We run service equipment for restaurant chains, and our customers can't find enough people to carry dishes.
We need a self-driving robot that brings food from the kitchen to the table and shows advertising on the way.

1. It carries four open trays, each with 10 kg. Each has a flat area of at least 350 x 320 mm, with 170 mm clear between trays at the standard spacing. Staff can shift the upper three by at least 25 mm either way.
2. Guests see at once which tray is theirs.
3. Our narrowest aisles are 700 mm clear, and it must turn round in them. It is no taller than 1.45 m.
4. Fully loaded, it climbs 1:12 ramps, also on wet tiles (friction 0.3), and crosses thresholds up to 18 mm high, some of them square-edged.
5. It travels at 1 m/s or more, runs 10 hours on a charge and recharges within 5 hours.
6. It charges at our existing dock, which has an infrared beacon and two contacts, 111 and 131 mm above the floor, or by a hand-held plug.
7. It detects obstacles over at least 190 degrees ahead. Its front is soft and senses touch. On a level wet floor it stops from full speed within 1 m.
8. It has an emergency stop, holds on a ramp without power, and can be pushed away by one person when its battery is flat.
9. It shows guests an upright picture at least 300 mm tall, with sound. Staff enter the table number standing.
10. Protection is IP43, because drinks get spilled.
11. Empty, it weighs less than 80 kg.
12. One technician can change battery and fuses with the robot standing on its wheels.
13. We expect 2,000 a year. It is a mid-priced product: cost matters, but time out of service matters more.

**Design reasoning**

**What the restaurant asks of the machine**

I size drives and brakes for 70 kg empty and 110 kg loaded. A 1:12 ramp then pulls back with 110 x 9.81 x 0.083 = 90 N. The other cases are an 18 mm threshold, a 100 N push at the head, and a glass emptied over the top.

**Decisions**

1. **Drive wheels in the middle, a caster at each corner.** Turning on the spot, the front corner sweeps a radius of 331 mm, a circle of 661 mm in the 700 mm aisle. With the drive wheels at the rear casters' place, the same corner would sweep about 965 mm.

2. **Each drive wheel shares a rocker with a rear caster.** Rigid wheels would hang free on a threshold. Wheels pressed down by springs alone need the full 522 N at all times; of the empty robot's 687 N that leaves 165 N for four casters. On the rocker the wheel sits 80 mm ahead of the pivot and the caster 94 mm behind, so wheel load follows payload: an estimated 354 N empty and 522 N loaded. An 18 mm ridge needs -4.9 to 8.5 degrees; the rocker has -5.1 to 9.6. A light damper steadies it.
   - The wheel runs 56 mm outboard of the rocker's middle and the caster 6 mm. Their 261 N and about 174 N make 15.7 N m, or 627 N on each of two bushes 25 mm apart. With 200 N of direct load that is about 830 N on 12 x 11 mm, 6 MPa at rest, which is modest for a polymer bush. Shocks and wear on thresholds have still to be worked out.

3. **Hub motors without reducers.** The loaded ramp needs (90 + 22 N rolling) x 0.0825 m / 2 = 4.6 N m a wheel; the motor is rated 5 N m, with 12 N m peak. Accelerating at 0.4 m/s² adds 1.8 N m. Gears would add noise and wear. Each hub has a 6 N m spring-applied brake; holding on the ramp takes 3.7 N m. A lever at the back frees both brakes by cable, without current.

4. **Front casters under a bent 6 mm steel carrier.** A bevelled threshold at 0.3 m/s puts an estimated 1 kN on each. At the wing's root, 98 mm from the caster, that gives 98 N m / 648 mm³ = 151 MPa, against 235 MPa for S235. The carrier's floor needs help from the posts above the wings: without them the lever to its screws would be 136 mm, and 136 N m / 569 mm³ = 239 MPa. How much the posts take depends on the sensor deck's stiffness and must be calculated.

5. **A slot right through the base for the lidar.** Eight slim steel spacers carry everything above it. Those nearest the view leave 217 degrees clear ahead. Two depth cameras cover what lies above and below the lidar's plane, and ultrasonic sensors find glass.

6. **Trays held at both ends, open at both sides.** A tray cantilevered from one post would load it with up to 98 N x 0.4 m = 39 N m; held at both ends, it passes a centred load to each end as 49 N.
   - Four extruded uprights, 40 x 30 mm, have T-slots facing the trays. A 100 N push at the head puts 44 N m on each front upright above its foot: 44 N m / 4,260 mm³ = 10 MPa. Stiffness governs, not strength.
   - Four M6 screws clamp each tray through sliders. At only 1 kN a screw and friction 0.1 they hold 400 N, if it is centred. But 98 N at one end, 150 mm off the middle, puts 98 x 196 / 92 = 209 N on one clamp. Each screw thus needs 2.1 kN, and a tightening torque must be set for it. The upper three trays slide 30 mm up or down.
   - A 4 mm aluminium plate under each tray sags about 0.8 mm under 98 N in the middle; 2 mm would sag eight times as much.
   - Light strips along both sides of each tray show guests which one to take.

7. **Screens where people look.** A 194 x 344 mm upright picture sits in the column, centred 844 mm up, with a speaker below it. Staff use a 10.1 in touchscreen 1,205 mm up, leaning back 36 degrees.

8. **A floating soft bumper.** It moves 5 mm onto two switches and wears 8 mm of foam. At a touch the brakes come on, with up to 2 x 6 N m / 0.0825 m = 145 N. Over 5 mm of travel and about 5 mm of foam they stop the loaded robot only from about 0.16 m/s (½ x 110 x 0.16² = 1.4 J), and that only if they act without delay; above that, the sensors must act first. So the control caps the speed by the clear distance ahead: it reckons with 1.2 m/s² and 0.2 s of reaction and keeps 0.1 m in hand, so full speed needs 0.58 + 0.24 + 0.1 = 0.92 m. A risk assessment must show whether this lidar may be trusted with that, or a dearer and larger safety-rated one is needed, with slot and base top altered to take it. Harder blows pass through ribs into the bottom plate.

9. **Battery of 25.9 V, 35 Ah.** That is 906 Wh; 90% of it at a mean 77 W lasts 10.6 h. A 30 Ah pack would give 9.1 h. The stop button drops the drive relay and both brakes directly, with no software between.

10. **Water is led, not only kept out.** Kerbs stand round the deck cover's openings for the uprights, covers above have drip lips, and a chimney lifts the cable trunk above the upper deck. What passes the 0.5 mm seams leaves by drains.

**Making 2,000 a year**

- *Covers and trays:* injection-moulded ABS, walls 2.5 to 3 mm, with draft and slim cored bosses. Long mouldings get screw slots that point at the middle of their pattern, to absorb shrinkage.
- *Plates and brackets:* laser-cut and bent steel, zinc-coated or powder-coated; tray frames, battery bay and deck lid in 5052, caster arms in 6061. No tools to pay for, and holes are easily moved.
- *Uprights:* extruded 6063-T6, sawn, drilled and anodised. The T-slot comes free with the section.
- *Rockers:* gravity die-cast A356, machined at shaft seat, arm seat and bores.
- *Sliders:* die-cast A380; 13 a robot repay the two dies.
- *Posts and spacers:* turned; the door posts are sawn bar.
- *Light covers:* moulded polycarbonate.
- *Bought:* hub motors with brakes, casters, dampers, battery, driver, converter, computers, screens, sensors, switches and standard fasteners.

**Cables**

One trunk passes the slot behind the lidar and rises to the control board and the front uprights. Motor leads loop at the rockers, and tray leads have slack for the 30 mm travel. Drip bends stop water following them.

**Order of assembly**

1. Bolt posts, front carrier with casters, battery bay and both complete rocker units to the bottom plate.
2. Fit driver, converter and computer, then the sensor deck with lidar and camera, then spacers and base top.
3. Bolt uprights and slot roof to the upper deck, and that to the spacers; fit the surround.
4. Fit crossbars, screen, column front and deck cover. Push the slot nuts down their channels; add neck and head.
5. Hang the sliders, close column and post, fit the control board and then the trays.
6. Fit skirt and bumper. Stand the robot on its wheels.
7. Slide on the front covers, battery, service panel and rear shell.

For service, six M4 screws free both shell halves. The rear one bares fuses and plugs. With leads and release cables unhooked, four M5 screws free the panel, and the pack slides out behind it.

**Check against the brief**

- Trays: sizes met; the 10 kg wait for the clamps' torque (decision 6). Clear area 389 x 355 mm between the raised edges, with rounded corners; 189 mm between trays at standard spacing; 30 mm shift. Lights on both sides.
- Aisle and height: met, 661 mm turning circle and 1,288 mm.
- Ramp: not shown for the motors. 4.6 of their rated 5 N m leaves 8% on an estimated mass and drag, so their heating on the longest ramp must be worked out. Grip on wet tiles is an estimated 134 N against 112 N with rolling drag, so the control starts it there at no more than 0.1 m/s², which takes 112 + 110 x 0.1 = 123 N; to be tested. Tipping back about the pivots there isn't shown: it needs the loaded centre of gravity.
- Thresholds: bevelled 18 mm to be tested, at 0.3 m/s. The 1 kN shock puts 1,000 / 9.81 = 102 kg on a front caster, where a 60 kg rating would fall 42 kg short, so all four casters are rated 110 kg; they need an endurance test. **Square 18 mm: missed.** At a crawl the front casters need about 1.64 times their estimated 217 N, or 356 N; the motors' peak gives 291 N. Such sills need a bevel strip. Will the buyer lay them? If not, all four casters, both drive wheels and their motors must grow, and the base may outgrow the aisle: a drive wheel of this size meets a square edge 51.4 mm ahead of its axle and needs 261 N x 0.0514 m = 13.4 N m, against 12 N m at peak.
- Speed: met, 1.19 m/s.
- Running time: 10.6 h at the estimated mean draw of 77 W; to be tested. If traction and driver average 30 W instead of 22 W, it falls to 9.6 h, and pack and bay must grow.
- Charging: 35 Ah / 8 A = 4.4 h switched off. Left on, the converter's 51 W take 2 A of that, which makes 35 / 6 = 5.8 h, so screens and computers must sleep at the dock; the slow end of the charge is to be tested.
- Dock: met, contacts at 111 and 131 mm, two infrared eyes and a socket.
- Detection: met, 217 degrees. Soft, sensing front: met at the base, within the speed limit in decision 8. **Missed at the head:** its lower edge, about 1.12 m up, stands 8 mm further forward than the foam, so a wall or a standing person meets hard plastic first. The head must move back by over 8 + 5 + 8 = 21 mm, past the bumper's travel and foam; its neck and bracket follow, and the front uprights, which end just below it, must be shortened. Its screws and cable opening would then land at or behind the column's rear wall, so the joint between head and column has to be laid out anew.
- Stopping: 134 N / 110 kg = 1.2 m/s², so 0.58 m plus reaction; to be tested.
- Emergency stop: met by the button at the back, 1,040 mm up, which cuts the drives and lets the brakes close (decision 9). Holding on a ramp: met by the brakes, with 6 N m against 3.7; the grip on wet tiles is to be tested. Pushing by hand: about 22 N loaded; to be tested.
- Picture, sound and staff screen: met, 344 mm tall.
- IP43: **missed for solids.** A 1 mm wire gets in round wheels and casters, through the 5 mm drains and beside the spacers. The electrics need closed housings or wells, the drains mesh and the spacers seals. Spray: to be tested.
- Mass: met by estimate. 66.3 kg is specified, but about 71 kg is likelier, so the first unit must be weighed.
- Service on its wheels: met; the 5.9 kg pack and the fuses are reached from behind.
- Volume: the processes suit it. Price: not costed; the parts list must be priced first.

The narrow base has its price. **My own 100 N push: missed.** Empty and braked, the robot rocks back under about 50 N at stop-button height, and a sideways push of about 98 N at the head overturns it. The casters already stand as far out as they can swivel, yet I can't accept less than my own 100 N push: the dampers must lock the rockers at standstill, after a short roll forward that swings the rear casters' wheels out behind. This moves the rear tipping line back from the pivots by 94 + 22 = 116 mm and adds 687 N x 0.116 m / 1.04 m = 77 N; sideways the line moves out by an estimated 17 mm, which gives only 98 + 687 x 0.017 / 1.2 = 108 N, so a push test must prove it. The lock has to be worked out: it must fit the damper's place, close without current and hold 110 x 9.81 x 0.116 / 2 / 0.128 = 489 N a side when loaded; its leads and a release by hand come with it.

The model below has neither these locks nor the head's new place. It can't be released before the tipping, the lidar's risk assessment, the head and the openings for IP43 are settled; the sills wait for the buyer.

design.py (build123d, millimetres) builds the pieces and their assembly, and ends with product, the parts list, where each made piece names the folder of its shop programs. Its other words: bodies: what moves as one, the first standing still; joins: how the copies of a body hold; joints: a tree, each at 0 in the pose drawn; stops: copies that meet at the end of a range; loops: pins that close a linkage; followers: pushed along until they touch; rolls: how it runs on the floor; springs: their two ends; cables: drawn only; order: each copy with the way it comes from, and how far; show: about six seconds of the product at work; along: threaded on before the wire is fixed; carries: the load of its use; yearly: how many are made in a year; spec: the ratings, loads, sizes and flows of such a product; drives: what moves each axis; tools: tool points with their payload. Part 1 of 5:

FILE: design.py
"""Four-tray restaurant delivery robot. Front toward -y; the origin lies on the floor between the drive wheels."""
from functools import cache
from math import atan2, copysign, cos, degrees, hypot, radians, sin, sqrt, tan

from build123d import *


SIDES, HANDS = (-1, 1), ("right", "left")
WALL, THIN_WALL, SEAM, DRAFT = 3, 2.5, 0.5, 1.5
SHUT_OFF = 3  # the lean of an edge where the halves of a mould shut on each other
CLEAR = {3: 3.4, 4: 4.5, 5: 5.5, 6: 6.6, 8: 9, 10: 10.5}
BIG_BOSS, SMALL_BOSS = (7.6, 3.3), (5.8, 2.3)  # outside and pilot, for 4.2 and 2.9 tapping screws
WELL_D = 9.5  # takes heads up to 8 across
CORNER_R, THIN_CORNER_R, SMALL_CORNER_R, ROOT_R = WALL / 2, THIN_WALL / 2, 1, 0.5  # inside corners of mouldings: half the wall, and less at a step that another piece lies in
SHRINK_PLAY = 1.5  # along the slots for the screws of the long mouldings

# Outline of the base: half width, y of its widest place, half length, radii of front, side and rear, radii of the corners
BASE = dict(half=244, widest=-65, length=280, bows=(1300, 1300, 900), corners=(100, 125))

# Base covers; a row is (height, inset from the outline)
SKIRT = ((36, 3), (98, 0))
SKIRT_EDGE_R, SKIRT_SEAM_Y = 6, -136
BUMPER_LEAD, BUMPER_RIM = 3, 93  # the hard bumper stands 6 ahead of the shell, 1 more than it travels
FACING_T, FACING_END_T, FACING_END_Y, FACING_Z, FACING_LIP = 8, 3.2, -165, 42, 5  # its soft facing: thickness in front and at the flanks, ends, lower edge, inset of the lip under the shell
FLAP, FLAP_T = (34, 56, 2), 1.5  # rubber, behind each of the bumper's gaps
SHELL = ((99, 3), (215, 10))
SHELL_DIP = ((4, 136), (45, 202), (75, 215))  # the rim's rise round the front corners: (depth behind the bow, height)
SHELL_LEDGE, SHELL_SEAM_Y = 34, -65  # the halves part at the widest place and slide off for service
SHELL_SCREW_Z, SHELL_SCREW_X, SHELL_TAB_W, SHELL_TAB_FOOT = 200, 10, 32, 28  # six screws from outside hold them
BLACK = ((140, 12.5), (215, 14.5), (235, 31))
FACE_SEAM_Y = -178
SCOOP = ((40, 195), (66, 207), (94, 211), (112, 245))  # half outline of the hollow round the sensor window
SCOOP_LEAN, SCOOP_TAPER = 25, 15
WINDOW_Y, WINDOW_Z, WINDOW_L, WINDOW_H, WINDOW_LENS_D = -252, 213, 68, 18, 14
BAR_X, BAR_Z, BAR_L, BAR_H = 128, 175, 76, 12
SONAR_X, SONAR_Y, SONAR_Z, SONAR_D, SONAR_HEAD_D = 127, -251, 222, 18, 22
EYE_Z, EYE_D = 160, 8
PORT_Z, PORT_L, PORT_H = 120, 54, 22
PORT_WAY, PORT_REBATE, PORT_LIP, PORT_DRAFT, TETHER_X, TETHER_D, TETHER_L, BARB_D = (34, 14), 1.4, 1.2, 5, 23, 2.4, 14, 3.2
HATCH_HALF, HATCH_SILL, HATCH_TOP, HATCH_FLANGE = 102, 45, 172, 6
ROOF = ((264, 25), (276, 13))
SURROUND = ((277, 11.5), (324, 13))
SURROUND_SEAM_Y, SURROUND_LEDGE = -165, 46
DECK_COVER = ((325, 19), (338, 21))
LID, LID_SEAL, LID_WAY, LID_SEAL_T, LID_SEAL_ROOM = (200, 150, 10), (172, 142, 10), (160, 130, 4), 2, 1.4  # over the control board
DECK_LID_BOLTS = [(x * 93, y * 45) for x in SIDES for y in SIDES]
COLLAR_H, DRAIN_D, DRAINS = 4, 5, [(x * a, b) for x in SIDES for a, b in ((212, -140), (205, 90))]  # the drains lie over the base top's chamfer
KERB_T, KERB_PLAY, CHIMNEY_TOP, LIDAR_COLLAR, TOP_LAP = 2, 0.6, 300, (58, 65, 3), (380, 6)  # upstands against spills

# Column
COLUMN_INSET, COLUMN_HALF, FLARE_R, FLARE_Z = 12, 120, 85, 398
COLUMN_EDGE_Y, COLUMN_SEAM_Y, COLUMN_BACK_Y, BEVEL = -262, -230, -189, 10
COLUMN_TOP, NECK_BEND_Z, NECK_R, NECK_LIP_Z, NECK_SEAM = 1050, 1056, 220, 1123, (1.2, 0.5)
NECK_W = 2 * (COLUMN_HALF + BEVEL) - SEAM  # over a narrow land at each rim, which takes the gate
RECESS_HALF, RECESS_Y, RECESS_Z, RAMP_Z, RECESS_R = 102, -251, 360, 404, 26
SCREEN_W, SCREEN_H, SCREEN_Z, SCREEN_Y = 194, 344, 844, -255
GASKET, GASKET_WINDOW, GASKET_T = (SCREEN_W + 8, SCREEN_H + 9, 3), (SCREEN_W + 1, SCREEN_H + 1, 1.5), 3  # squeezed to 2
PLINTH_FLAT, PLINTH_RAMP = 5, 15
SPEAKER_Z, GRILLE_PITCH, GRILLE_HOLE_D = 608, 9.5, 3
LAP, LAP_T, LAP_PLAY, COLUMN_LAP, POST_LAP = 4, 1.3, 0.25, (405, 1110), (445, 1050)  # tongues behind the long seams

# Rear post
POST_HALF, POST_FLARE_R, POST_FLARE_Z, POST_FOOT_HALF = 79, 110, 437, 150
POST_FRONT_Y, POST_SEAM_Y, POST_INSET, POST_LEANS = 219, 240, 14, (0.2, 0.12)
POST_TOP, POST_TOP_R = 1100, 45

# Head, in its own frame: z out of the face
HEAD = dict(half=152, widest=0, length=103, bows=(1500, 1200, 1500), corners=(46, 46))
HEAD_Y, HEAD_Z, HEAD_LEAN = -239, 1205.5, 36
BEZEL = ((-6, 0), (-1, 0.4), (0, 1.4))
HEAD_BACK = ((-48, 36), (-47, 29), (-28, 4), (-6, 0))
BEZEL_RIM, GLASS_T = 3.5, 2
LCD_W, LCD_H = 235, 143
SIDE_BUTTON_Y, SIDE_BUTTON_Z = 27, -17

# Trays, in their own frame: z = 0 at the rim
TRAY_W, TRAY_L, TRAY_R, TRAY_EDGE, TRAY_RIM = 429, 399, 75, 11, 5
TRAY_Y, TRAY_Z, TRAY_PITCH, TRAY_TRAVEL = 15, 357, 206, 30
TRAY_LEVELS = [TRAY_Z + k * TRAY_PITCH for k in range(4)]
MAT_T, TRAY_FRAME_T, TRAY_FRAME_TOP = 2, 4, -9
SADDLE_FOOT, SADDLE_HALF, SADDLE_H, SADDLE_DEPTH, SADDLE_CREST = 125, 80, 22, 22, 12
GUARD_HALF, GUARD_H, GUARD_W = 104, 9, 20
LENS_L, LENS_TOP, LENS_DEPTH = 180, 4, 8
FLANGE_HALF, FLANGE_TOP, FLANGE_RELIEF_R, CLAMP_Z = 74, 18, 8, 9
LEDGE_L, LEDGE_FLOAT, LEDGE_BOLTS = 34, 1.5, [(x * 55, 175) for x in SIDES]  # the frame's rear end lies on a bracket, and slots take up its length
TRAY_SCREWS = [(x * 150, y * 120) for x in SIDES for y in (-1, 0, 1)]
TRAY_RIBS = [(x * 100, y) for x in SIDES for y in range(-150, 151, 60)]

# Chassis
PLATE_Z, PLATE_T, PLATE_INSET, PLATE_CORNER_R = 39, 6, 15, 3
PLATE_TOP = PLATE_Z + PLATE_T
DECK_Z, DECK_T, DECK_INSET, DECK_FRONT_Y = 182, 3, 16, -230
DECK_TOP = DECK_Z + DECK_T
SPACER_L, UPPER_T, UPPER_INSET = 100, 4, 20
UPPER_Z = DECK_TOP + SPACER_L
UPPER_TOP = UPPER_Z + UPPER_T
# Lightening windows of the decks, clear of the load paths from uprights and damper towers to the spacers; a row is (x, y, width, length) of a pair
LIGHTENING_R = 15
DECK_WINDOWS = ((141, 42, 112, 80), (128, -186, 96, 56), (124, 188, 96, 52), (41, 30, 62, 150))  # it stays shut over the power board and the computer
UPPER_WINDOWS = ((103, 20, 56, 180), (172, 0, 44, 164), (28, 25, 40, 150), (84, 165, 48, 76))
SHEET_T, BRACKET_T, CARRIER_T, HEAVY_T = 2, 3, 6, 5
EDGE_BREAK = 0.3  # on the lower edges of bottom plate and tray frames, which a hand meets
SPACER_AF, SPACER_STUD, SPACER_ROOM, POST_TAP = 14, 16, 19, 20
CASTER_Y, REAR_CASTER_Y, CASTER_H, CASTER_D, CASTER_TRAIL, CASTER_BOLTS, CASTER_PLATE, CASTER_ROOM = 178, 174, 100, 75, 22, 46, 60, 68
CASTER_XS = (158, 140)  # front and rear: as far out as they can swivel inside the skirt
CASTERS = [(x * a, y) for y, a in zip((-CASTER_Y, REAR_CASTER_Y), CASTER_XS) for x in SIDES]
CASTER_SWING = (-8, 4)  # how far the rockers move the rear casters along y
CARRIER_HALF, CARRIER_WING, CARRIER_L, CARRIER_POST, CARRIER_TAPER, CARRIER_BEND_R = 60, 190, 108, (80, 42), (60, 20), 8
CARRIER_BOLTS = [(x * 22, y * 22) for x in SIDES for y in SIDES]
CARRIER_BOARD = [(x * 40, y * 40) for x in SIDES for y in SIDES]
POST_D = 16
CHASSIS_POSTS = [(x * 186, y * 104) for y in SIDES for x in SIDES]
CARRIER_POSTS = [(x * CARRIER_POST[0], CARRIER_POST[1] - CASTER_Y) for x in SIDES]
DOOR_POST, DOOR_POSTS, DOWEL_Y, DOWEL_D, DOWEL_HOLE_D, DOWEL_DEPTH = (16, 32, 2), [(x * 86, 233) for x in SIDES], 16, 4, 4.1, 9
SPACERS = CHASSIS_POSTS + CARRIER_POSTS + DOOR_POSTS
TRUNK_Y, TRUNK_D, TRUNK_HOLE_D = -105, 34, 40
REAR_WAY, SIDE_WAY, SIDE_WAY_D, SIDE_HOLE_D = (-78, 130), (82, -80), 16, 20
SMALL_WAYS = [REAR_WAY, *[(x * SIDE_WAY[0], SIDE_WAY[1]) for x in SIDES]]

# Drive: each rocker is a bogie, with the drive wheel ahead of its pivot and a rear caster behind it, so that the wheel takes its share of the payload
WHEEL_D, WHEEL_W, WHEEL_X, WELL_X, WELL_HALF = 165, 46, 190, 164, 80
AXLE_Z, SHAFT_D, SHAFT_FLATS, SHAFT_SEAT, SHAFT_BORE = WHEEL_D / 2, 17, 14, 17.1, 9.5
ROCKER_X, ROCKER_W, ROCKER_ARM, ROCKER_HUB_R, ROCKER_BELLY, ROCKER_KEEL = 134, 36, 80, 14, -20, -23
ROCKER_RANGE, BUFFER_Y, BUFFER_D, BUFFER_H = (-5.1, 9.6), 18, 20, 8  # the wheel drops 7 and rises 13; an 18 mm ridge under any one axle takes -4.9 to 8.5 degrees
ARM_T, ARM_SEAT, ARM_BOLTS = 10, (-24, 32), [(x * 9, y) for x in SIDES for y in (-16, 24)]  # the caster's arm, on top of the rocker
PIVOT_D, BUSH_D, BUSH_L, BUSH_FLANGE, BUSH_PRESS = 12, 14, 12, 1, 0.08
FORK_INSIDE, FORK_ENDS = 38.8, (-18, 30)
FORK_BOLTS = [(x * 8, y) for x in SIDES for y in (-9, 21)]
TAIL_Y, TAIL_Z, TAIL_R, TAIL_W, TAIL_HOLE_D, EYE_PIN_D = 128, -8, 10, 12, 10, 8
CAP_T, CAP_GAP = 10, 0.3
CAP_BOLTS = [(x * 9, y * 14) for x in SIDES for y in SIDES]  # M5 at 5 N m: they clamp the shaft across its flats
DAMPER_Y, DAMPER_FOOT_Z, DAMPER_TOP_Z = ROCKER_ARM - TAIL_Y, AXLE_Z + TAIL_Z, 209.5
SPRING_D, SPRING_WIRE, SPRING_SEATS = 30, 2.2, (30, 114)
TOWER_INSIDE, TOWER_H, TOWER_L, TOWER_FOOT, TOWER_BOLT = 34, 44, 30, 44, 35

# Battery, bumper and electrics
BATTERY, BATTERY_Y, BAY_HALF_L, BAY_FLANGE = (150, 230, 97), 15, 100, 106  # the pack slides in from the rear, on the bottom plate
BATTERY_MIDDLE, END_STOP, PLATE_WINDOW, PLATE_WINDOW_X = PLATE_TOP + BATTERY[2] / 2, (100, 13), (44, 170), 34  # a stop's width, and its reach past the pack's middle
PAD, BAY_PLAY, PAD_ROWS = (90, 20, 5), 3.5, (-70, 25)  # foam with a slip film, squeezed 30% on top, at both sides and at both ends
BAY_TOP = PLATE_TOP + BATTERY[2] + BAY_PLAY + BRACKET_T
PACK_PLUG_AT, PACK_PLUG, PACK_PLUG_IN, PACK_PLUG_GRIP = (42, BATTERY_Y + BATTERY[1] / 2, 122), (34, 13, 24), 10, 0.04  # in the pack's rear face, on a loose lead: it carries none of the pack's weight
BAY_BOLTS = [(x * 95, y * 80) for x in SIDES for y in SIDES]
DRIVER_Y, DRIVER_BOLTS = -32, [(x * 68, y * 30) for x in SIDES for y in SIDES]
CONVERTER_Y, CONVERTER_BOLTS = 62, [(x * 43, 0) for x in SIDES]
CONTROL_Y, CONTROL_BOARD, CONTROL_BOLTS = 10, (140, 100), [(x * 65, y * 45) for x in SIDES for y in SIDES]  # on the upper deck
POWER_Y, POWER_BOARD, COMPUTER_BOARD, BOARD_T, STANDOFF_L = 195, (108, 112), (90, 90), 1.6, 10
CLINCH_L, CLINCH_D = 12, 4.2
POWER_PLUGS = {"battery": (-16, -34), "driver": (16, -34), "main switch": (-26, 35), "converter": (-14, 35), "stop": (-2, 35), "charge socket": (10, 35), "dock": (28, 35), "signals": (-48, 18),
               "right brake": (-6, 49), "left brake": (4, 49), "brake release": (27, 49)}
CONTROL_PLUGS = {"supply": (0, 43), "signals": (-64, 25), "lidar": (64, 16), "battery data": (64, 28), "driver": (-50, -43), "head": (-32, -43), "screen": (32, -43), "computer": (50, -43),
                 **{f"tray {k + 1}": (10 * k - 15, -43) for k in range(4)},
                 **{f"{hand} {name}": (x * 64, y) for hand, x in zip(HANDS, SIDES) for name, y in (("sonar", -30), ("bumper", -18), ("bar", -8), ("dock eye", 4))}}
SENSE_PINS = ("VBAT_SENSE", "DRIVE_SENSE", "DOCK_SENSE", "SOCKET_SENSE", "BRAKE_SENSE")
SIGNAL_PINS = ("PRECHARGE_ON", "STOP_SIGNAL", "GND", "DRIVE_ON", *SENSE_PINS, "BRAKE_PWM")  # pin to pin between the two boards
BUMPER_TRAVEL, BUMPER_SWAY, BUMPER_PLAY, GUIDE_D, GUIDE_WASHER = 5, 3, 0.5, 8, (24, 2)
BUMPER_PINS = [(-215, -114), (0, -242), (215, -114)]
TONGUE_W, TONGUE_END, BUMPER_STOPS = 27, -104, range(56, 127, 10)
SKIRT_BOLTS = [(x * a, b) for x in SIDES for a, b in ((214, -91), (208, 98), (56, 250))]
NOSE_Y, NOSE_HALF, NOSE_BOLTS = -252, 72, [(x * 45, -239) for x in SIDES]
BUMPER_SPRING_X, BUMPER_SWITCH_X, BUMPER_Z, BUMPER_SEAT_Y = 30, 58, 72, -275
BUMPER_SPRING_Z = 56  # close above the guide pins, so that the springs don't twist the bumper
PANEL_Y, PANEL_FOOT_Z, DRAWER_HALF = 260, 52, 66  # the service panel is the battery's door, and its floor a drawer for the power board
DOOR_SCREWS, DOOR_TAP = [(x, z) for x, _ in DOOR_POSTS for z in (80, 146)], 12
PANEL_BUTTON_X, PANEL_BUTTON_Z, PANEL_HOLE_D, DOCK_EYE_X, DOCK_EYE_Z = 40, 154, 16, 64, 86
LEVER_L, LEVER_W, LEVER_PIVOT, LEVER_SWING = 38, 6, 8, 90  # of the brake release
CONTACT_Z, CONTACT_PITCH, CONTACT, CONTACT_BOLT_X = 121, 20, (90, 10, 4), 30
CONTACT_CARRIER, CARRIER_SCREW_X = (124, 38, 16), 52
LUG_X, LUG_T, LUG_REACH, LUG_H = 12, 0.8, 6, 9
LIDAR_Y, LIDAR_Z, LIDAR_D, LIDAR_BOLT_X = -175, 200, 56, 47
LIDAR_BOLTS = [(x * 20, y * 20) for x in SIDES for y in SIDES]
CAMERA, CAMERA_BACK, CAMERA_BOLT_X, CAMERA_FOOT_Y = (80, 22, 22), 26, 22, -247
FACE_BOSS_X, FACE_BOSS_Y, FACE_BOSS_Z, FACE_TAB_W, FACE_FOOT_Y = 196, -214, 202, 14, -197
FOOT_BOSS_Z = FACE_BOSS_Z + UPPER_TOP - DECK_TOP
BAR_BOARD, BAR_BOARD_Y, BAR_BOLT_X = (102, 16), -238, 45
TRAY_BOARD, LENS_PEG_Y, LENS_PEG_D, LENS_PEG_HOLE_D = (186, 14), 89.5, 2.4, 3
SHELL_BOLTS = [(x * 212, -168) for x in SIDES]  # join the front shell to the sensor face's tabs, on the bench
FACE_STUD = (5.5, 4)  # shoulder of the studs under those tabs, which slide into slots of the sensor deck
DRIVER_HOLE_D = 9
TOP_BOLTS = [(x * 120, y) for x in SIDES for y in (-90, 150)]
ROOF_BOLTS = [(x * 140, y) for x in SIDES for y in (-200, 0, 180)]
SURROUND_BOLTS = [(x * a, b) for x in SIDES for a, b in ((211, -135), (204, 55), (120, 237))]
COVER_BOLTS = [(x * 120, y) for x in SIDES for y in (-100, 130)]

# Uprights and what they carry
UPRIGHT_X, UPRIGHT_W, UPRIGHT_D, UPRIGHT_PORT = 46, 40, 30, (14.5, 6)
UPRIGHT_SLOT, UPRIGHT_SIDE, UPRIGHT_WEB_Y, UPRIGHT_BACK = 6.6, 4, 13, 7.5
SLIDER, SLIDER_BOSS, SLIDER_ROOM, PEG_D, PEG_HOLE_D, PEGS = (20, 145, 1.7), (12, 20), 2, 4, 4.2, [(0, y * 12) for y in SIDES]
FRONT_FACE_Y, REAR_FACE_Y = COLUMN_BACK_Y - WALL - SLIDER_ROOM, POST_FRONT_Y + WALL + SLIDER_ROOM
FRONT_UPRIGHT_TOP, REAR_UPRIGHT_TOP = 1125, 1060
SHOE_L, SHOE_H, SHOE_BOLTS, SHOE_TIES = 94, 44, [(x * 9, y) for x in SIDES for y in (15, 82)], [(17.75, 18), (17.75, 35)]
SHOE_GAP, SHOE_HOLE_D = 2, 7.5  # each upright has an angle of its own, which floats 0.75 on the deck until it is drawn against the upright
BAR_BACK_Y = FRONT_FACE_Y - UPRIGHT_D
BAR_FRONT_Y = BAR_BACK_Y - BRACKET_T
CROSSBAR, CROSSBAR_X, CROSSBAR_ROW, CROSSBARS = (196, 36), 86, 8, (450, 632, 732, 942)
POST_BAR, POST_BARS, POST_WELL_X = (128, 36), (470, 730, 990), 22
POST_WELLS = [(x * POST_WELL_X, z - CROSSBAR_ROW) for x in SIDES for z in POST_BARS]
NOTCHES = {-1: (COLUMN_BACK_Y, COLUMN_SEAM_Y, CROSSBAR[0] + 12), 1: (POST_FRONT_Y, POST_SEAM_Y, 2 * UPRIGHT_X + UPRIGHT_W + 15)}  # in the deck cover, front and rear: face and seam of the cover above, width
HEAD_BRACKET_Z, HEAD_BRACKET_BOLTS, COLUMN_BOSS_Z, BACK_WELL_Z, NECK_BOSS_Z = 1028, (1045, 1110), 1042, 1062, 1082
COLUMN_BOSSES = [(x * CROSSBAR_X, z) for x in SIDES for z in (CROSSBARS[0] + CROSSBAR_ROW, CROSSBARS[1] + CROSSBAR_ROW, COLUMN_BOSS_Z)]
BACK_WELLS = [(x * CROSSBAR_X, z) for x in SIDES for z in (CROSSBARS[0] - CROSSBAR_ROW, CROSSBARS[2] - CROSSBAR_ROW, BACK_WELL_Z)]
SCREEN_BOLTS = [(x * CROSSBAR_X, z + CROSSBAR_ROW) for x in SIDES for z in CROSSBARS[2:]]
NECK_BOSSES = [(x * CROSSBAR_X, NECK_BOSS_Z) for x in SIDES]
PLUG_HOLES = COLUMN_BOSSES + SCREEN_BOLTS + NECK_BOSSES
TIE_X, TIE_BASE, TIE_STAND, TIE_LOOP, POST_TIES = 3.25, 28, 12, (26.4, 5.4), (520, 900)
SPEAKER_EAR_X, SPEAKER_Y, SPEAKER_BACK, SPEAKER_MESH = 42, -238, 9, (70, 0.3)
SLOT_LIP, SLOT_NUT, NUT_PAD, NUT_PAD_WINDOW, TRAY_SOCKET_D, STOP_BUTTON_Z = 3, (16, 36, 5), (14, 32, 3), (7, 7, 2), 8, 1040
HEAD_RIBS = (68, 82)
HEAD_BOLTS = [(x * HEAD_RIBS[1], y) for x in SIDES for y in (-24, -4)]
BEZEL_BOLTS, BEZEL_BOSS_Z = [(x * 128, y * 70) for x in SIDES for y in SIDES], -20
HEAD_WAY_Y, HEAD_WAY_D = -14, 24
DISPLAY_BOARD_Y, DISPLAY_BOARD_Z, DISPLAY_BOLTS = 36, -36, [(x * 55, y * 26) for x in SIDES for y in SIDES]
CHIN_Y, CHIN_Z, CHIN_EAR_X, CHIN_LENS_Y, CHIN_LENS_Z = -76, -22, 44, -96.5, -15
CHIN_WINDOW, CHIN_WAY = (70, 12, 1), (62, 7)

HEAD_PLACE = Pos(0, HEAD_Y, HEAD_Z) * Rot(90 - HEAD_LEAN, 0, 0)
WINDOW_PLANE = Plane((0, WINDOW_Y, WINDOW_Z), x_dir=(1, 0, 0), z_dir=(0, -cos(radians(SCOOP_LEAN)), sin(radians(SCOOP_LEAN))))
UP, DOWN, FRONT, REAR = (0, 0, 1), (0, 0, -1), (0, -1, 0), (0, 1, 0)


# ---------------------------------------------------------------- outlines and plain bodies

def slope(angle):
    return tan(radians(angle))


def across(y):
    """The upright plane at y, with x to the right and z up; its normal points to the front."""
    return Plane.XZ.offset(-y)


def outline(inset, shape=BASE):
    """Four bowed sides and four round corners, all tangent."""
    side_r = shape["bows"][1]
    side = Vector(shape["half"] - side_r, shape["widest"])
    runs = []
    for way, bow, r in zip(SIDES, shape["bows"][::2], shape["corners"]):
        end = Vector(0, way * (shape["length"] - bow))
        span, u = (end - side).length, (end - side).normalized()
        a = ((side_r - r) ** 2 - (bow - r) ** 2 + span ** 2) / (2 * span)
        centre = side + u * a + Vector(-u.Y, u.X) * way * sqrt((side_r - r) ** 2 - a * a)
        to_end, to_side = (centre - end).normalized(), (centre - side).normalized()
        runs.append([Vector(0, way * (shape["length"] - inset)), *(centre + d.normalized() * (r - inset) for d in (to_end, to_end + to_side, to_side))])
    right = [*runs[0][1:], Vector(shape["half"] - inset, shape["widest"]), *runs[1][:0:-1]]
    ring = [*right, runs[1][0], *(Vector(-p.X, p.Y) for p in right[::-1]), runs[0][0], right[0]]
    return Face(Wire([Edge.make_three_point_arc(*ring[k:k + 3]) for k in range(0, 16, 2)]))


def inset_at(rows, z):
    (z0, a), (z1, b) = rows[:2]
    return a + (b - a) * (z - z0) / (z1 - z0)


def hull(rows, shape=BASE, rounds=()):
    """A body through rows of (height, inset); rounds: (height, radius) of the edges that are blended."""
    with BuildPart() as body:
        loft([Plane.XY.offset(z) * outline(inset, shape) for z, inset in rows], ruled=True)
        for z, r in rounds:
            fillet([e for e in body.edges() if abs((e @ 0).Z - z) + abs((e @ 1).Z - z) < 1e-4], r)
    return body.part


def prism(inset, z0, z1):
    return Solid.extrude(Plane.XY.offset(z0) * outline(inset), (0, 0, z1 - z0))


def side_cut(points, half=300):
    """A side view of (y, z) points, drawn out to both sides."""
    return Solid.extrude(Face(Wire.make_polygon([(-half, y, z) for y, z in points])), (2 * half, 0, 0))


def block(x0, x1, y0, y1, z0, z1):
    return Solid.make_box(x1 - x0, y1 - y0, z1 - z0, Plane((x0, y0, z0)))


def cone(at, way, d, length, draft=0):
    """A pin of diameter d at its start that narrows by the draft along the way."""
    plane = Plane(at, z_dir=way)
    return Solid.make_cone(d / 2, d / 2 - length * slope(draft), length, plane) if draft else Solid.make_cylinder(d / 2, length, plane)


def oval(plane, length, height, depth, draft=0):
    """A round-ended slot that narrows by the draft along the plane's normal."""
    with BuildSketch(mode=Mode.PRIVATE) as first:
        SlotOverall(max(length, height), min(length, height), rotation=90 * (height > length))
    less = 2 * abs(depth) * slope(draft)
    with BuildSketch(mode=Mode.PRIVATE) as last:
        SlotOverall(max(length, height) - less, min(length, height) - less, rotation=90 * (height > length))
    return Solid.make_loft([plane * first.wire(), plane.offset(depth) * last.wire()], ruled=True)


def wedge(plane, w, h, depth, draft):
    """A rectangular bar that narrows by the draft along the plane's normal."""
    less = 2 * abs(depth) * slope(draft)
    return Solid.make_loft([Wire.make_rect(w, h, plane), Wire.make_rect(w - less, h - less, plane.offset(depth))], ruled=True)


def pocket(size, z0, z1, grow=0, draft=DRAFT):
    """A rectangle of (width, length, corner radius) at z0 that widens by the draft up to z1."""
    with BuildSketch(Plane.XY.offset(z0), mode=Mode.PRIVATE) as plan:
        RectangleRounded(size[0] + 2 * grow, size[1] + 2 * grow, size[2] + grow)
    return Solid.extrude_taper(plan.sketch.face(), (0, 0, z1 - z0), -draft)


def mirrored(steps):
    """A closed face from its right half, drawn from the centre line round to it again; a step of two points is an arc."""
    edges = []
    for side in SIDES:
        at = None
        for step in steps:
            points = [Vector(side * x, z) for x, z in (step if isinstance(step, list) else [step])]
            if at is not None:
                edges.append(Edge.make_three_point_arc(at, *points) if len(points) == 2 else Edge.make_line(at, points[0]))
            at = points[-1]
    return Face(Wire(edges)).clean()


def on_circle(x, z, r, *angles):
    return [(x + r * cos(radians(a)), z + r * sin(radians(a))) for a in angles]


def rounded_loft(faces, y=None, r=0):
    """A ruled body through upright sections, with the edge at y blended."""
    with BuildPart() as body:
        loft(faces, ruled=True)
        if r:
            fillet([e for e in body.edges() if abs((e @ 0).Y - y) + abs((e @ 1).Y - y) < 1e-4 and min((e @ 0).Z, (e @ 1).Z) > 280
                    and max((e @ 0).Z, (e @ 1).Z) < 1250], r)
    return body.part


def blended(body, r, where, hollow=False):
    """The body with a fillet on each sharp outside edge, or each hollow corner, whose middle lies where given."""
    solid, faces = body.solid(), {}
    for face in solid.faces():
        for edge in face.edges():
            faces.setdefault(edge, []).append(face)

    def is_sharp(p, pair):
        a, b = (face.normal_at(p) for face in pair)
        return a.get_angle(b) > 18 and solid.is_inside(p + (a - b).normalized() * 0.1) == hollow
    with BuildPart() as part:
        add(solid.fillet(r, [edge for edge, pair in faces.items() if len(pair) == 2 and where(edge @ 0.5) and is_sharp(edge @ 0.5, pair)]))
    return part.part


# ---------------------------------------------------------------- the skin: each cover as one solid, and with a wall the room inside it

@cache
def skirt_body(wall=0, floor=0):
    z0, z1 = SKIRT[0][0] + floor, SKIRT[1][0] + bool(wall)
    return hull([(z, inset_at(SKIRT, z) + wall) for z in (z0, z1)], rounds=[(z0, SKIRT_EDGE_R - wall)])


def skirt_part(way):
    """What lies ahead of (-1) or behind (1) the bumper's gap."""
    y, (z0, _), (z1, _) = SKIRT_SEAM_Y - (way < 0) * (BUMPER_TRAVEL + SEAM), *SKIRT
    return side_cut([(y, z1), (y + way * (z1 - z0 + 5) * slope(1), z0 - 5), (way * 450, z0 - 5), (way * 450, z1)])


@cache
def skirt_skin(way):
    return Pos(0, -BUMPER_LEAD * (way < 0)) * skirt_body() & skirt_part(way)


@cache
def shell_body(wall=0):
    """The grey base shell: its rim dips round the front."""
    z0, z1 = SHELL[0][0] - bool(wall), SHELL[1][0] + 5
    (d0, h0), (d1, h1), (d2, top) = SHELL_DIP
    rise = atan2(h1 - h0, d1 - d0)
    bow, centre = BASE["bows"][0], BASE["bows"][0] - BASE["length"]
    start = (d0 - 12 + wall / sin(rise), h0 - 12 * tan(rise))
    knee = (start[0] + (top - wall - start[1]) / tan(rise), top - wall)
    with BuildPart() as body:
        with BuildSketch(Plane.YZ) as dip:
            Polygon(*[(centre + bow - d, z) for d, z in (knee, (700, knee[1]), (700, 80), (start[0], 80), start)], align=None)
            fillet(dip.vertices().group_by(Axis.Y)[-1].sort_by(Axis.X)[-1], (d2 - d1) * 1.3 - wall)
        revolve(axis=Axis((0, centre, 0), UP))
        add(hull([(z, inset_at(SHELL, z) + wall) for z in (z0, z1)]), mode=Mode.INTERSECT)
    return body.part


@cache
def shell_skin():
    """The bosses are cored from above, under the base top."""
    return shell_body().cut(*[cone((x, y, SHELL[1][0]), DOWN, 4.6, 12, 1) for x, y in SHELL_BOLTS])


@cache
def shell_room():
    return blended(shell_body(WALL), SMALL_CORNER_R, lambda p: p.Z > PORT_Z)


def shell_part(way):
    """What lies ahead of (-1) or behind (1) the shell's seam, which leans by the draft."""
    y, z0, z1 = SHELL_SEAM_Y + way * SEAM / 2, SHELL[0][0] - 5, SHELL[1][0] + 5
    return side_cut([(y, z0), (y - (z1 - z0) * slope(1), z1), (way * 450, z1), (way * 450, z0)])


def black_rows(wall):
    """Sensor face and base top: an upright band, a chamfer and the flat of the lidar slot."""
    (z0, a), (z1, b), (z2, c) = BLACK
    return [(z0 - 5, inset_at(BLACK, z0 - 5) + wall), (z1 - wall * 0.35, b + wall), (z2 - wall, c + wall * 0.45)]


def scoop(wall=0):
    with BuildPart() as hollow:
        with BuildSketch(across(-270)):
            add(mirrored([(0, SCOOP[0][1]), *SCOOP, (0, SCOOP[-1][1])]))
            if wall:
                offset(amount=wall / cos(radians(SCOOP_TAPER)), kind=Kind.INTERSECTION)
        extrude(amount=-38, taper=SCOOP_TAPER)
        split(bisect_by=WINDOW_PLANE.offset(-wall))
    return hollow.part


@cache
def face_body(wall=0):
    y, z0, z1 = FACE_SEAM_Y + bool(wall), BLACK[0][0] - 4 * bool(wall), BLACK[2][0] - wall - 0.1
    fall = 110 * slope(1)
    with BuildPart() as body:
        add(hull(black_rows(wall)))
        add(side_cut([(y, z0), (y, z1), (y - 110, z1 - fall), (y - 110, z0 + fall)]), mode=Mode.INTERSECT)
        add(scoop(wall), mode=Mode.SUBTRACT)
    return body.part


@cache
@cache
def face_room():
    return blended(face_body(WALL), CORNER_R, lambda p: p.Z > BLACK[0][0] and p.Y < FACE_SEAM_Y + 0.8)


def lidar_collar(way):
    """The half of the upstand round the lidar that lies ahead of (-1) or behind (1) the seam."""
    _, d, high = LIDAR_COLLAR
    y, z0, z1 = FACE_SEAM_Y + (way > 0) * 0.9, BLACK[2][0] - 1.5, BLACK[2][0] + high
    half = [(y, z0), (y + 0.1, z1), (y + d, z1), (y + d, z0)] if way > 0 else [(y, z0), (y, z1), (y - d, z1 - d * slope(0.6)), (y - d, z0)]
    return cone((0, LIDAR_Y, z0), UP, d, z1 - z0 + 1, DRAFT) & side_cut(half)


def lidar_way():
    return cone((0, LIDAR_Y, BLACK[2][0] + COLLAR_H), DOWN, LIDAR_COLLAR[0], 12, -1)


@cache
def face_skin():
    with BuildPart() as skin:
        add(blended(face_body() + lidar_collar(-1), SMALL_CORNER_R, lambda p: True, hollow=True))
        add([cone((x * SONAR_X, SONAR_Y, SONAR_Z), FRONT, SONAR_HEAD_D, 20, -DRAFT) for x in SIDES], mode=Mode.SUBTRACT)
        add(oval(WINDOW_PLANE.offset(-1), WINDOW_L + 4.5, WINDOW_H + 4.5, 1.2, -30), mode=Mode.SUBTRACT)
    return skin.part


def well(at, way, depth, wall=0, floor=0):
    """A screw well from its floor outward; with a wall, the tube round it."""
    return cone(Vector(at) - Vector(way) * floor, way, WELL_D + 2 * wall, depth + floor, -1)


def top_lap(depth):
    """A shelf of the base top that reaches under the sensor face's edge, so much deep."""
    length, lap = TOP_LAP
    return wedge(Plane((0, FACE_SEAM_Y + (WALL - lap) / 2, BLACK[2][0] - WALL - SEAM)), length, lap + WALL, -depth, -SHUT_OFF)


@cache
def top_skin():
    z0, z1 = SHELL[1][0] + 0.3, BLACK[2][0]
    y = FACE_SEAM_Y + SEAM
    with BuildPart() as skin:
        add(hull(black_rows(0)))
        add(side_cut([(y, z0), (y + 0.4, z1 + 5), (300, z1 + 5), (300, z0)]), mode=Mode.INTERSECT)
        add(hull([(z0, BLACK[1][1] + 1.4), (z1, BLACK[1][1] + 1.8)]), mode=Mode.INTERSECT)  # a land at the rim
        add([lidar_collar(1), top_lap(z1 - WALL - SEAM - z0)])
        add(cone((0, TRUNK_Y, z1 - 1), UP, TRUNK_D + 6, ROOF[0][0] - z1, DRAFT))  # cable chimney
        add([cone((x, y, z1 - 1), UP, SPACER_ROOM + 4, COLLAR_H + 1, DRAFT) for x, y in SPACERS])  # collars against spills
        add([well((x, y, DECK_TOP + THIN_WALL), UP, 60) for x, y in TOP_BOLTS], mode=Mode.SUBTRACT)
    return skin.part


@cache
def roof_skin():
    return hull(ROOF)


@cache
def surround_skin():
    (z0, _), (z1, _), y = *SURROUND, SURROUND_SEAM_Y + SEAM
    with BuildPart() as skin:
        add(hull(SURROUND, rounds=[(z1, 4)]))
        add(side_cut([(y, z0 - 5), (y + 1, z1 + 5), (300, z1 + 5), (300, z0 - 5)]), mode=Mode.INTERSECT)
        add([well((x, y, UPPER_TOP + THIN_WALL), UP, 40) for x, y in SURROUND_BOLTS], mode=Mode.SUBTRACT)
    return skin.part


@cache
def surround_room():
    z0, z1 = SURROUND[0][0] - 1, SURROUND[1][0] - WALL
    inset = inset_at(SURROUND, UPPER_TOP) + WALL
    return hull([(z, inset + (z - UPPER_TOP) * slope(SHUT_OFF)) for z in (z0, z1)], rounds=[(z1, 1)])


@cache
def deck_cover_body(wall=0):
    z0, z1 = DECK_COVER[0][0] - bool(wall), DECK_COVER[1][0] - wall
    y0, y1 = COLUMN_SEAM_Y + SEAM + wall, POST_SEAM_Y - SEAM - wall
    low, high = DECK_COVER[0][0] - 1, DECK_COVER[1][0] + 1
    lean = (high - low) * slope(SHUT_OFF)
    return hull([(z, inset_at(DECK_COVER, z) + wall) for z in (z0, z1)], rounds=[(z1, 9 - wall)]) & side_cut([(y0, low), (y1, low), (y1 - lean, high), (y0 + lean, high)])


def kerb(way):
    """The upstand round the deck cover's front (-1) or rear (1) notch, before the notch is cut."""
    face, seam, width = NOTCHES[way]
    near, far = face + way * SEAM, seam - way * 1.5
    return wedge(Plane((0, (near + far) / 2, DECK_COVER[1][0] - 1)), width - 1 + 2 * KERB_T, abs(far - near), COLLAR_H + 1, SHUT_OFF)


def drip_lip(way, wall):
    """The foot of the cover above steps out over that kerb, and sheds what runs down it outside the kerb."""
    face, _, width = NOTCHES[way]
    grow = KERB_PLAY + WALL - wall
    return wedge(Plane((0, face + way * (WALL + 1), DECK_COVER[1][0]), (1, 0, 0), (0, -way, 0)), width + 2 * (KERB_T + grow), 2 * (COLLAR_H + grow), WALL + 1 - SEAM + grow, 1)


@cache
def deck_cover_skin():
    top = DECK_COVER[1][0]
    seat = top - SHEET_T
    rebates = [Pos(0, CONTROL_Y) * blended(pocket(size, z, top + 1, SEAM), ROOT_R, lambda p: p.Z < top) for size, z in ((LID, seat), (LID_SEAL, seat - LID_SEAL_ROOM))]
    pilots = [cone((x, y + CONTROL_Y, seat), DOWN, SMALL_BOSS[1], 9, 0.6) for x, y in DECK_LID_BOLTS]
    cover = blended(deck_cover_body() + [kerb(way) for way in SIDES], ROOT_R, lambda p: COLUMN_SEAM_Y + WALL < p.Y < POST_SEAM_Y - WALL, hollow=True)
    return cover.cut(*[well((x, y, UPPER_TOP + THIN_WALL), UP, 60) for x, y in COVER_BOLTS], *rebates, *pilots)


def flare(y, grow, top=1300):
    """The column's front view with its flared foot."""
    foot, r = COLUMN_HALF + FLARE_R, FLARE_R - grow
    return across(y) * mirrored([(0, 250), (270, 250), (270, FLARE_Z - r), (foot, FLARE_Z - r), on_circle(foot, FLARE_Z, r, 225, 180), (COLUMN_HALF + grow, top), (0, top)])


def bevelled(wall):
    rate = BEVEL / (COLUMN_SEAM_Y - COLUMN_EDGE_Y)
    less = wall * hypot(1, rate)
    return rounded_loft([flare(COLUMN_EDGE_Y - 16, -16 * rate - less), flare(COLUMN_SEAM_Y, BEVEL - less), flare(SURROUND_SEAM_Y + 2, BEVEL + 1.2 - less)])


def drafted_height(z0, z1, y_wide, y_far):
    """A slab between two heights whose top and bottom close in from y_wide toward y_far."""
    fall = abs(y_far - y_wide) * slope(1)
    return side_cut([(y_wide, z0), (y_wide, z1), (y_far, z1 - fall), (y_far, z0 + fall)])


def recess(wall=0):
    """The long hollow in the column's face; it leaves the screen's plinth standing."""
    y, half = RECESS_Y + wall, SCREEN_H / 2 + PLINTH_FLAT
    with BuildPart() as plinth:
        with BuildSketch(across(y + 1)):
            with Locations((0, SCREEN_Z)):
                RectangleRounded(2 * RECESS_HALF + 8, 2 * (half + PLINTH_RAMP) - 2, RECESS_R)
        extrude(amount=8, taper=20)
        ramp = PLINTH_RAMP * (1 + 1 / (RECESS_Y - SCREEN_Y))
        add(side_cut([(y + 1, SCREEN_Z - half - ramp), (y + 1, SCREEN_Z + half + ramp), (SCREEN_Y + wall, SCREEN_Z + half), (SCREEN_Y + wall, SCREEN_Z - half)]), mode=Mode.INTERSECT)
    with BuildPart() as hollow:
        with BuildSketch(across(-270)):
            with Locations((0, RECESS_Z - wall)):
                RectangleRounded(2 * (RECESS_HALF + wall), 900, RECESS_R + wall, align=(Align.CENTER, Align.MIN))
        extrude(amount=-26, taper=4)
        add(side_cut([(-275, 300), (-275, 1300), (y, 1300), (y, RAMP_Z - wall * 0.2), (y - 20, RECESS_Z - 16 - wall * 0.2)]), mode=Mode.INTERSECT)
        add(plinth.part, mode=Mode.SUBTRACT)
    return blended(hollow.part, ROOT_R, lambda p: p.Y > -269 and p.Z < HEAD_Z, hollow=bool(wall))


@cache
def column_body(wall=0):
    past = 4 * bool(wall)
    with BuildPart() as body:
        add(prism(COLUMN_INSET + wall, 260, 1100))
        add(bevelled(wall), mode=Mode.INTERSECT)
        add(drafted_height(SURROUND[0][0] - SEAM - past, COLUMN_TOP + 1.5 + past, SURROUND_SEAM_Y + bool(wall), -290), mode=Mode.INTERSECT)
        add(recess(wall), mode=Mode.SUBTRACT)
    return body.part


@cache
def head_body(wall=0):
    (z0, a), (z1, b), (z2, c), (z3, d) = HEAD_BACK
    rows = [(z0 + wall, a + wall * 0.1), (z1 + wall * 0.95, b + wall * 0.4), (z2 + wall * 0.4, c + wall * 0.95), (z3 + 6 * (wall < 0) + bool(wall), d + wall)]
    return hull(rows, HEAD, rounds=[(z, 16 - wall) for z, _ in rows[1:3]])


@cache
def head_skin():
    return head_body().cut(*[well((x, y, BEZEL_BOSS_Z - WALL), DOWN, 30) for x, y in BEZEL_BOLTS], *[cone((x, y, HEAD_BACK[0][0]), UP, BIG_BOSS[1], 11.5, 0.6) for x, y in HEAD_BOLTS])


@cache
def bezel_skin():
    with BuildPart() as skin:
        add(hull(BEZEL, HEAD))
        add(hull([(-GLASS_T, BEZEL_RIM + 0.1), (1, BEZEL_RIM)], HEAD), mode=Mode.SUBTRACT)
    return skin.part


def head_room():
    return HEAD_PLACE * head_body(-SEAM)


@cache
def neck_body(wall=0):
    """The column's section, bent back under the head."""
    rate = BEVEL / (COLUMN_SEAM_Y - COLUMN_EDGE_Y)
    less, low = wall * hypot(1, rate), COLUMN_TOP - 5
    with BuildPart() as body:
        with BuildSketch(Plane.XY.offset(NECK_BEND_Z)) as section:
            add(outline(COLUMN_INSET + wall))
            with Locations((0, -250)):
                Rectangle(280, 70, mode=Mode.INTERSECT)
            half = RECESS_HALF + wall
            add(mirrored([(0, -270), (half, -270), (half - (RECESS_Y + wall + 270) * slope(4), RECESS_Y + wall), (0, RECESS_Y + wall)]), mode=Mode.SUBTRACT)
            if not wall:
                fillet([corner for corner in section.vertices() if abs(corner.Y - RECESS_Y) < 0.01 and abs(corner.X) < half], ROOT_R)
                with Locations(*both([(SCREEN_W / 2, RECESS_Y)])):  # two seams run up from the screen's edges
                    Trapezoid(*NECK_SEAM, 60, align=(Align.CENTER, Align.MIN), mode=Mode.SUBTRACT)
        revolve(section.sketch, Axis((0, RECESS_Y + NECK_R, NECK_BEND_Z), (-1, 0, 0)), 30)
        extrude(section.sketch, NECK_BEND_Z - low, dir=DOWN)
        sides = mirrored([(0, -290), (COLUMN_HALF - less + (-290 - COLUMN_EDGE_Y) * rate, -290), (COLUMN_HALF + BEVEL - less + rate, COLUMN_SEAM_Y + 1), (0, COLUMN_SEAM_Y + 1)])
        extrude(Plane.XY.offset(low - 1) * sides, 130, dir=UP, mode=Mode.INTERSECT)
    return body.part


@cache
def neck_room():
    return blended(neck_body(WALL), SMALL_CORNER_R, lambda p: p.Y < COLUMN_SEAM_Y - BEVEL and COLUMN_TOP < p.Z < FRONT_UPRIGHT_TOP and abs(p.X) > RECESS_HALF + 2)


@cache
def neck_skin():
    plan = mirrored([(0, -290), (NECK_W / 2 - 1, -290), (NECK_W / 2, COLUMN_SEAM_Y + SEAM), (0, COLUMN_SEAM_Y + SEAM)])
    lands = Solid.extrude(Plane.XY.offset(COLUMN_TOP) * plan, (0, 0, 130))
    notch = Solid.extrude_taper(Face.make_rect(2 * RECESS_HALF + 14, 42, Plane((0, -260, NECK_LIP_Z + 20), (1, 0, 0), REAR)), (0, 40, 0), SHUT_OFF)
    return (neck_body() & drafted_height(COLUMN_TOP + SEAM, 1200, COLUMN_SEAM_Y, -290) & lands) - [head_room(), notch]


@cache
def column_back_body(wall=0):
    y0, y1, past = COLUMN_SEAM_Y + SEAM, COLUMN_BACK_Y - wall, 4 * bool(wall)
    rate = 2 * BEVEL / (COLUMN_BACK_Y - y0)
    body = rounded_loft([flare(y, BEVEL - SEAM - (y - y0) * rate - wall * hypot(1, rate), 1240) for y in (y0 - 1, y1)], y1, 14 - wall)
    return (body + drip_lip(-1, wall)) & drafted_height(DECK_COVER[1][0] + SEAM - past, HEAD_Z + 5 + past, y0 - bool(wall), -180)


@cache
def column_back_skin():
    return column_back_body().cut(*[well((x, BAR_BACK_Y + THIN_WALL, z), REAR, 40) for x, z in BACK_WELLS])


def post_view(y, grow):
    """The rear post's front view: flared foot, round shoulders."""
    r, x, foot = POST_FLARE_R - grow, POST_HALF + POST_FLARE_R, POST_FOOT_HALF
    first = 180 + degrees(atan2(sqrt(POST_FLARE_R ** 2 - (x - foot) ** 2), x - foot))
    (toe,) = on_circle(x, POST_FLARE_Z, r, first)
    shoulder = (POST_HALF - POST_TOP_R, POST_TOP - POST_TOP_R, POST_TOP_R + grow)
    return across(y) * mirrored([(0, 270), (foot + grow, 270), (foot + grow, toe[1] - 4), toe, on_circle(x, POST_FLARE_Z, r, 210, 180),
                                 *on_circle(*shoulder, 0), on_circle(*shoulder, 45, 90), (0, POST_TOP + grow)])


@cache
def post_front_body(wall=0):
    y0, y1, past = POST_SEAM_Y - SEAM, POST_FRONT_Y + wall, 4 * bool(wall)
    body = rounded_loft([post_view(y, (y - y0) * POST_LEANS[0] - wall) for y in (y0 + 1, y1)])
    return (body + drip_lip(1, wall)) & drafted_height(DECK_COVER[1][0] + SEAM - past, 1200, y0 + bool(wall), 200)


@cache
def post_back_body(wall=0):
    y0, past = POST_SEAM_Y, 4 * bool(wall)
    body = rounded_loft([post_view(y, (y0 - y) * POST_LEANS[1] - wall) for y in (y0 - 1, 275)]) & prism(POST_INSET + wall, 300, 1150)
    return body & drafted_height(SURROUND[1][0] + 0.2 - past, 1200, y0 - bool(wall), 280)

@cache
def post_back_skin():
    y = REAR_FACE_Y + UPRIGHT_D + BRACKET_T + THIN_WALL
    return post_back_body().cut(*[well((x, y, z), REAR, 15) for x, z in POST_WELLS])


def tray_plan(z, inset):
    with BuildSketch(Plane.XY.offset(z), mode=Mode.PRIVATE) as plan:
        RectangleRounded(TRAY_W - 2 * inset, TRAY_L - 2 * inset, TRAY_R - inset)
    return plan.sketch


def hump(foot, crest, z0, z1):
    """A ridge between two rectangles of (x0, x1, y0, y1)."""
    return Solid.make_loft([Wire.make_polygon([(a, c, z), (b, c, z), (b, d, z), (a, d, z)]) for (a, b, c, d), z in ((foot, z0), (crest, z1))], ruled=True)


@cache
def tray_body(wall=0):
    """A shallow dish with a saddle at each end and a light guard at each side."""
    x, y, low = TRAY_W / 2 + 5, TRAY_L / 2 + 5, -MAT_T - wall - 1
    saddle = hump((-SADDLE_FOOT + 2.5 * wall, SADDLE_FOOT - 2.5 * wall, y - 5 - SADDLE_DEPTH + wall * 0.7, y), (-SADDLE_HALF + wall / 2, SADDLE_HALF - wall / 2, y - 5 - SADDLE_CREST + wall * 0.7, y), low, SADDLE_H - wall)
    guard = hump((x - 5 - GUARD_W + wall * 0.7, x, -GUARD_HALF + wall * 0.6, GUARD_HALF - wall * 0.6), (x - GUARD_W + wall * 0.7, x, -GUARD_HALF + 5 + wall * 0.6, GUARD_HALF - 5 - wall * 0.6), low, GUARD_H - wall)
    bottom = -TRAY_EDGE - bool(wall)
    with BuildPart() as body:
        extrude(tray_plan(bottom, -2), (-MAT_T - wall if wall else 0) - bottom)
        if not wall:
            loft([tray_plan(-MAT_T, TRAY_RIM + 0.5), tray_plan(1, TRAY_RIM - 1)], mode=Mode.SUBTRACT)
        add([Rot(0, 0, a) * ridge for ridge in (saddle, guard) for a in (0, 180)])
        loft([tray_plan(z, wall + (z + TRAY_EDGE) * slope(1)) for z in (bottom, SADDLE_H + 1)], mode=Mode.INTERSECT)
    return body.part


@cache
def tray_skin():
    dish = blended(tray_body(), THIN_CORNER_R, lambda p: abs(p.Z + MAT_T) < 0.01, hollow=True)
    return dish.cut(*[well((x, y, TRAY_FRAME_TOP + WALL), UP, 8) for x, y in TRAY_SCREWS])


# ---------------------------------------------------------------- moulded pieces

def flange_window(way):
    return wedge(Plane((0, way * TRAY_L / 2, -TRAY_EDGE - 1)), 2 * FLANGE_HALF + 5, 13, SADDLE_H - THIN_WALL + TRAY_EDGE + 1, SHUT_OFF)


def lens_window(way):
    return wedge(Plane((way * TRAY_W / 2, 0, -TRAY_EDGE - 1)), 8.5, LENS_L + 2, LENS_TOP + TRAY_EDGE + 1.1, SHUT_OFF)


def reach(body, at, way):
    """How far a face of the body lies from a point along a way."""
    runs = [(p - Vector(at)).dot(Vector(way)) for p, _ in body.find_intersection_points(Axis(at, way))]
    return max(runs)


def bosses(room, tips, way, size=BIG_BOSS):
    """Screw bosses from their tips along the way to the wall, each cored down to the wall's level."""
    for tip in tips:
        length = reach(room, tip, way)
        add(cone(tip, way, size[0], length + 1.6, -0.7))
        add(cone(tip, way, size[1], length + 0.3, 0.6), mode=Mode.SUBTRACT)


def wells(skin, floors, way, screw=None, floor=THIN_WALL):
    """Screw wells that stand on the given points and open along the way in the cover's face; with a screw's size, their floors get its hole."""
    for at in floors:
        seat = Vector(at) + Vector(way) * floor
        length = min(reach(skin, seat + Plane(seat, z_dir=way).x_dir.rotate(Axis((0, 0, 0), way), a) * 6.5, way) for a in (0, 90, 180, 270))
        add(well(seat, way, length - 0.7, 2, floor))
        add([well(seat, way, length + 15), *([cone(at, way, CLEAR[screw], floor + 1)] if screw else [])], mode=Mode.SUBTRACT)


def holes(points, d, way=UP, length=30):
    add([cone(Vector(p) - Vector(way) * length / 2, way, d, length) for p in points], mode=Mode.SUBTRACT)


def shrink_slots(points, z, depth, screw=4):
    """Screw slots that point at the middle of their pattern, the way the moulding shrinks."""
    middle = sum(y for _, y in points) / len(points)
    with BuildSketch(Plane.XY.offset(z), mode=Mode.PRIVATE) as slots:
        with Locations(*[Pos(x, y) * Rot(0, 0, degrees(atan2(y - middle, x))) for x, y in points]):
            SlotCenterToCenter(SHRINK_PLAY, CLEAR[screw])
    extrude(slots.sketch, depth, dir=UP, mode=Mode.SUBTRACT)


def level(points, z, dx=0, dy=0):
    return [(x + dx, y + dy, z) for x, y in points]


def upright(points, y):
    return [(x, y, z) for x, z in points]


@cache
def bumper_skin():
    """Two tongues of its floor reach back past the casters to the outer guide pins."""
    (z0, _), (z1, _) = SKIRT
    tongues = [wedge(Plane((x, TONGUE_END - 25, z0)), TONGUE_W, 50, z1 - z0, -SHUT_OFF) for x, _ in BUMPER_PINS[::2]]
    return skirt_skin(-1) + tongues


@cache
def make_bumper():
    floor = PLATE_Z - BUMPER_PLAY
    with BuildPart() as part:
        add(bumper_skin())
        add(Pos(0, -BUMPER_LEAD) * skirt_body(WALL, floor - SKIRT[0][0]), mode=Mode.SUBTRACT)
        add(side_cut([(-300, BUMPER_RIM), (FACING_END_Y, BUMPER_RIM), (FACING_END_Y + SEAM, SHELL[0][0]), (-300, SHELL[0][0])]), mode=Mode.SUBTRACT)  # for the facing's lip
        # cradles for the two springs
        seat = BUMPER_SEAT_Y + 7
        ribs = [wedge(Plane((x * BUMPER_SPRING_X + dx, y - 7, floor - 0.5)), 2, 14 + 2 * (top - floor) * slope(0.6), top - floor + 0.5, 0.6) for x in SIDES
                for dx, y, top in ((-7.2, seat, BUMPER_SPRING_Z + 5), (7.2, seat, BUMPER_SPRING_Z + 5), (0, BUMPER_SEAT_Y, BUMPER_SPRING_Z + 6))]
        # a row of ribs lands on the edge of the bottom plate, so that no blow reaches the pins
        bow = BASE["bows"][0]
        edge_y = lambda a: bow - BASE["length"] - sqrt((bow - PLATE_INSET) ** 2 - a * a)
        ribs += [wedge(Plane((x * a, edge_y(a - 1) - BUMPER_TRAVEL - 6, floor - 0.5)), 2, 12, PLATE_T + 2, 0.6) for x in SIDES for a in BUMPER_STOPS]
        inside = Pos(0, -BUMPER_LEAD) * skirt_body(1.5, 1)
        add([rib & inside for rib in ribs])
        with BuildSketch(Plane.XY.offset(30)):  # openings in the floor
            with Locations(*[(x, y - BUMPER_TRAVEL / 2) for x, y in CASTERS[:2]]):
                Circle(CASTER_ROOM + BUMPER_TRAVEL / 2)
            with Locations((0, -168)):
                Rectangle(2 * CASTER_XS[0], 116)
            r, run = GUIDE_D / 2, BUMPER_TRAVEL + 1.5
            with Locations(*[(x, y - run / 2) for x, y in BUMPER_PINS[::2]]):  # wide, so that a knock can skew or shift the bumper
                RectangleRounded(GUIDE_D + 2 * BUMPER_SWAY, GUIDE_D + run + 0.4, r)
            vee = Wire.make_polygon([(0, 0), (-BUMPER_SWAY, -BUMPER_SWAY), (-BUMPER_SWAY, -run), (BUMPER_SWAY, -run), (BUMPER_SWAY, -BUMPER_SWAY)])
            with Locations(BUMPER_PINS[1]):  # the V centres the bumper, and cams it back onto the switches under a push from the side
                add(Face(vee.offset_2d(r)))
        extrude(amount=floor - 30, mode=Mode.SUBTRACT)
    return part.part


@cache
def facing_skin():
    rows = [(z, inset_at(SKIRT, z) - FACING_END_T) for z in (FACING_Z, SKIRT[1][0])]
    return Pos(0, FACING_END_T - FACING_T - BUMPER_LEAD) * hull(rows, rounds=[(z, 1.5) for z, _ in rows]) & block(-300, 300, -300, FACING_END_Y, 0, SHELL[0][0])


@cache
def make_bumper_facing():
    """Integral-skin foam, glued on the bumper; its lip lies on the bumper's rim and slides under the shell."""
    with BuildPart() as part:
        add(facing_skin())
        add(Pos(0, -BUMPER_LEAD) * hull([(z, inset_at(SKIRT, z)) for z in (SKIRT[0][0], BUMPER_RIM)]), mode=Mode.SUBTRACT)
        add(prism(FACING_LIP, BUMPER_RIM - 1, SHELL[0][0]), mode=Mode.SUBTRACT)
    return part.part


@cache
def make_bumper_flap():
    """Glued inside the skirt, it laps over the gap and slides on the bumper."""
    with BuildPart() as part:
        with BuildSketch():
            RectangleRounded(*FLAP)
        extrude(amount=FLAP_T)
    return part.part


def flap_place(x):
    (z0, low), (z1, high), r = *SKIRT, BASE["bows"][1]
    z, along = z1 - FLAP[1] / 2, (SKIRT_SEAM_Y - BASE["widest"]) / r
    out = Vector(x * sqrt(1 - along ** 2), along)
    at = Vector(x * (BASE["half"] - r), BASE["widest"], z) + out * (r - inset_at(SKIRT, z) - WALL)
    return Plane(at, x_dir=out.cross(Vector(UP)), z_dir=Vector(UP) * (low - high) / (z1 - z0) - out).location


def caster_swings():
    """The room in which the rear casters swivel while their rockers swing."""
    ahead, astern = CASTER_SWING
    with BuildSketch(mode=Mode.PRIVATE) as rooms:
        with Locations(*[(x, y + (ahead + astern) / 2) for x, y in CASTERS[2:]]):
            SlotCenterToCenter(astern - ahead, 2 * CASTER_ROOM - 5, rotation=90)
    return rooms.sketch
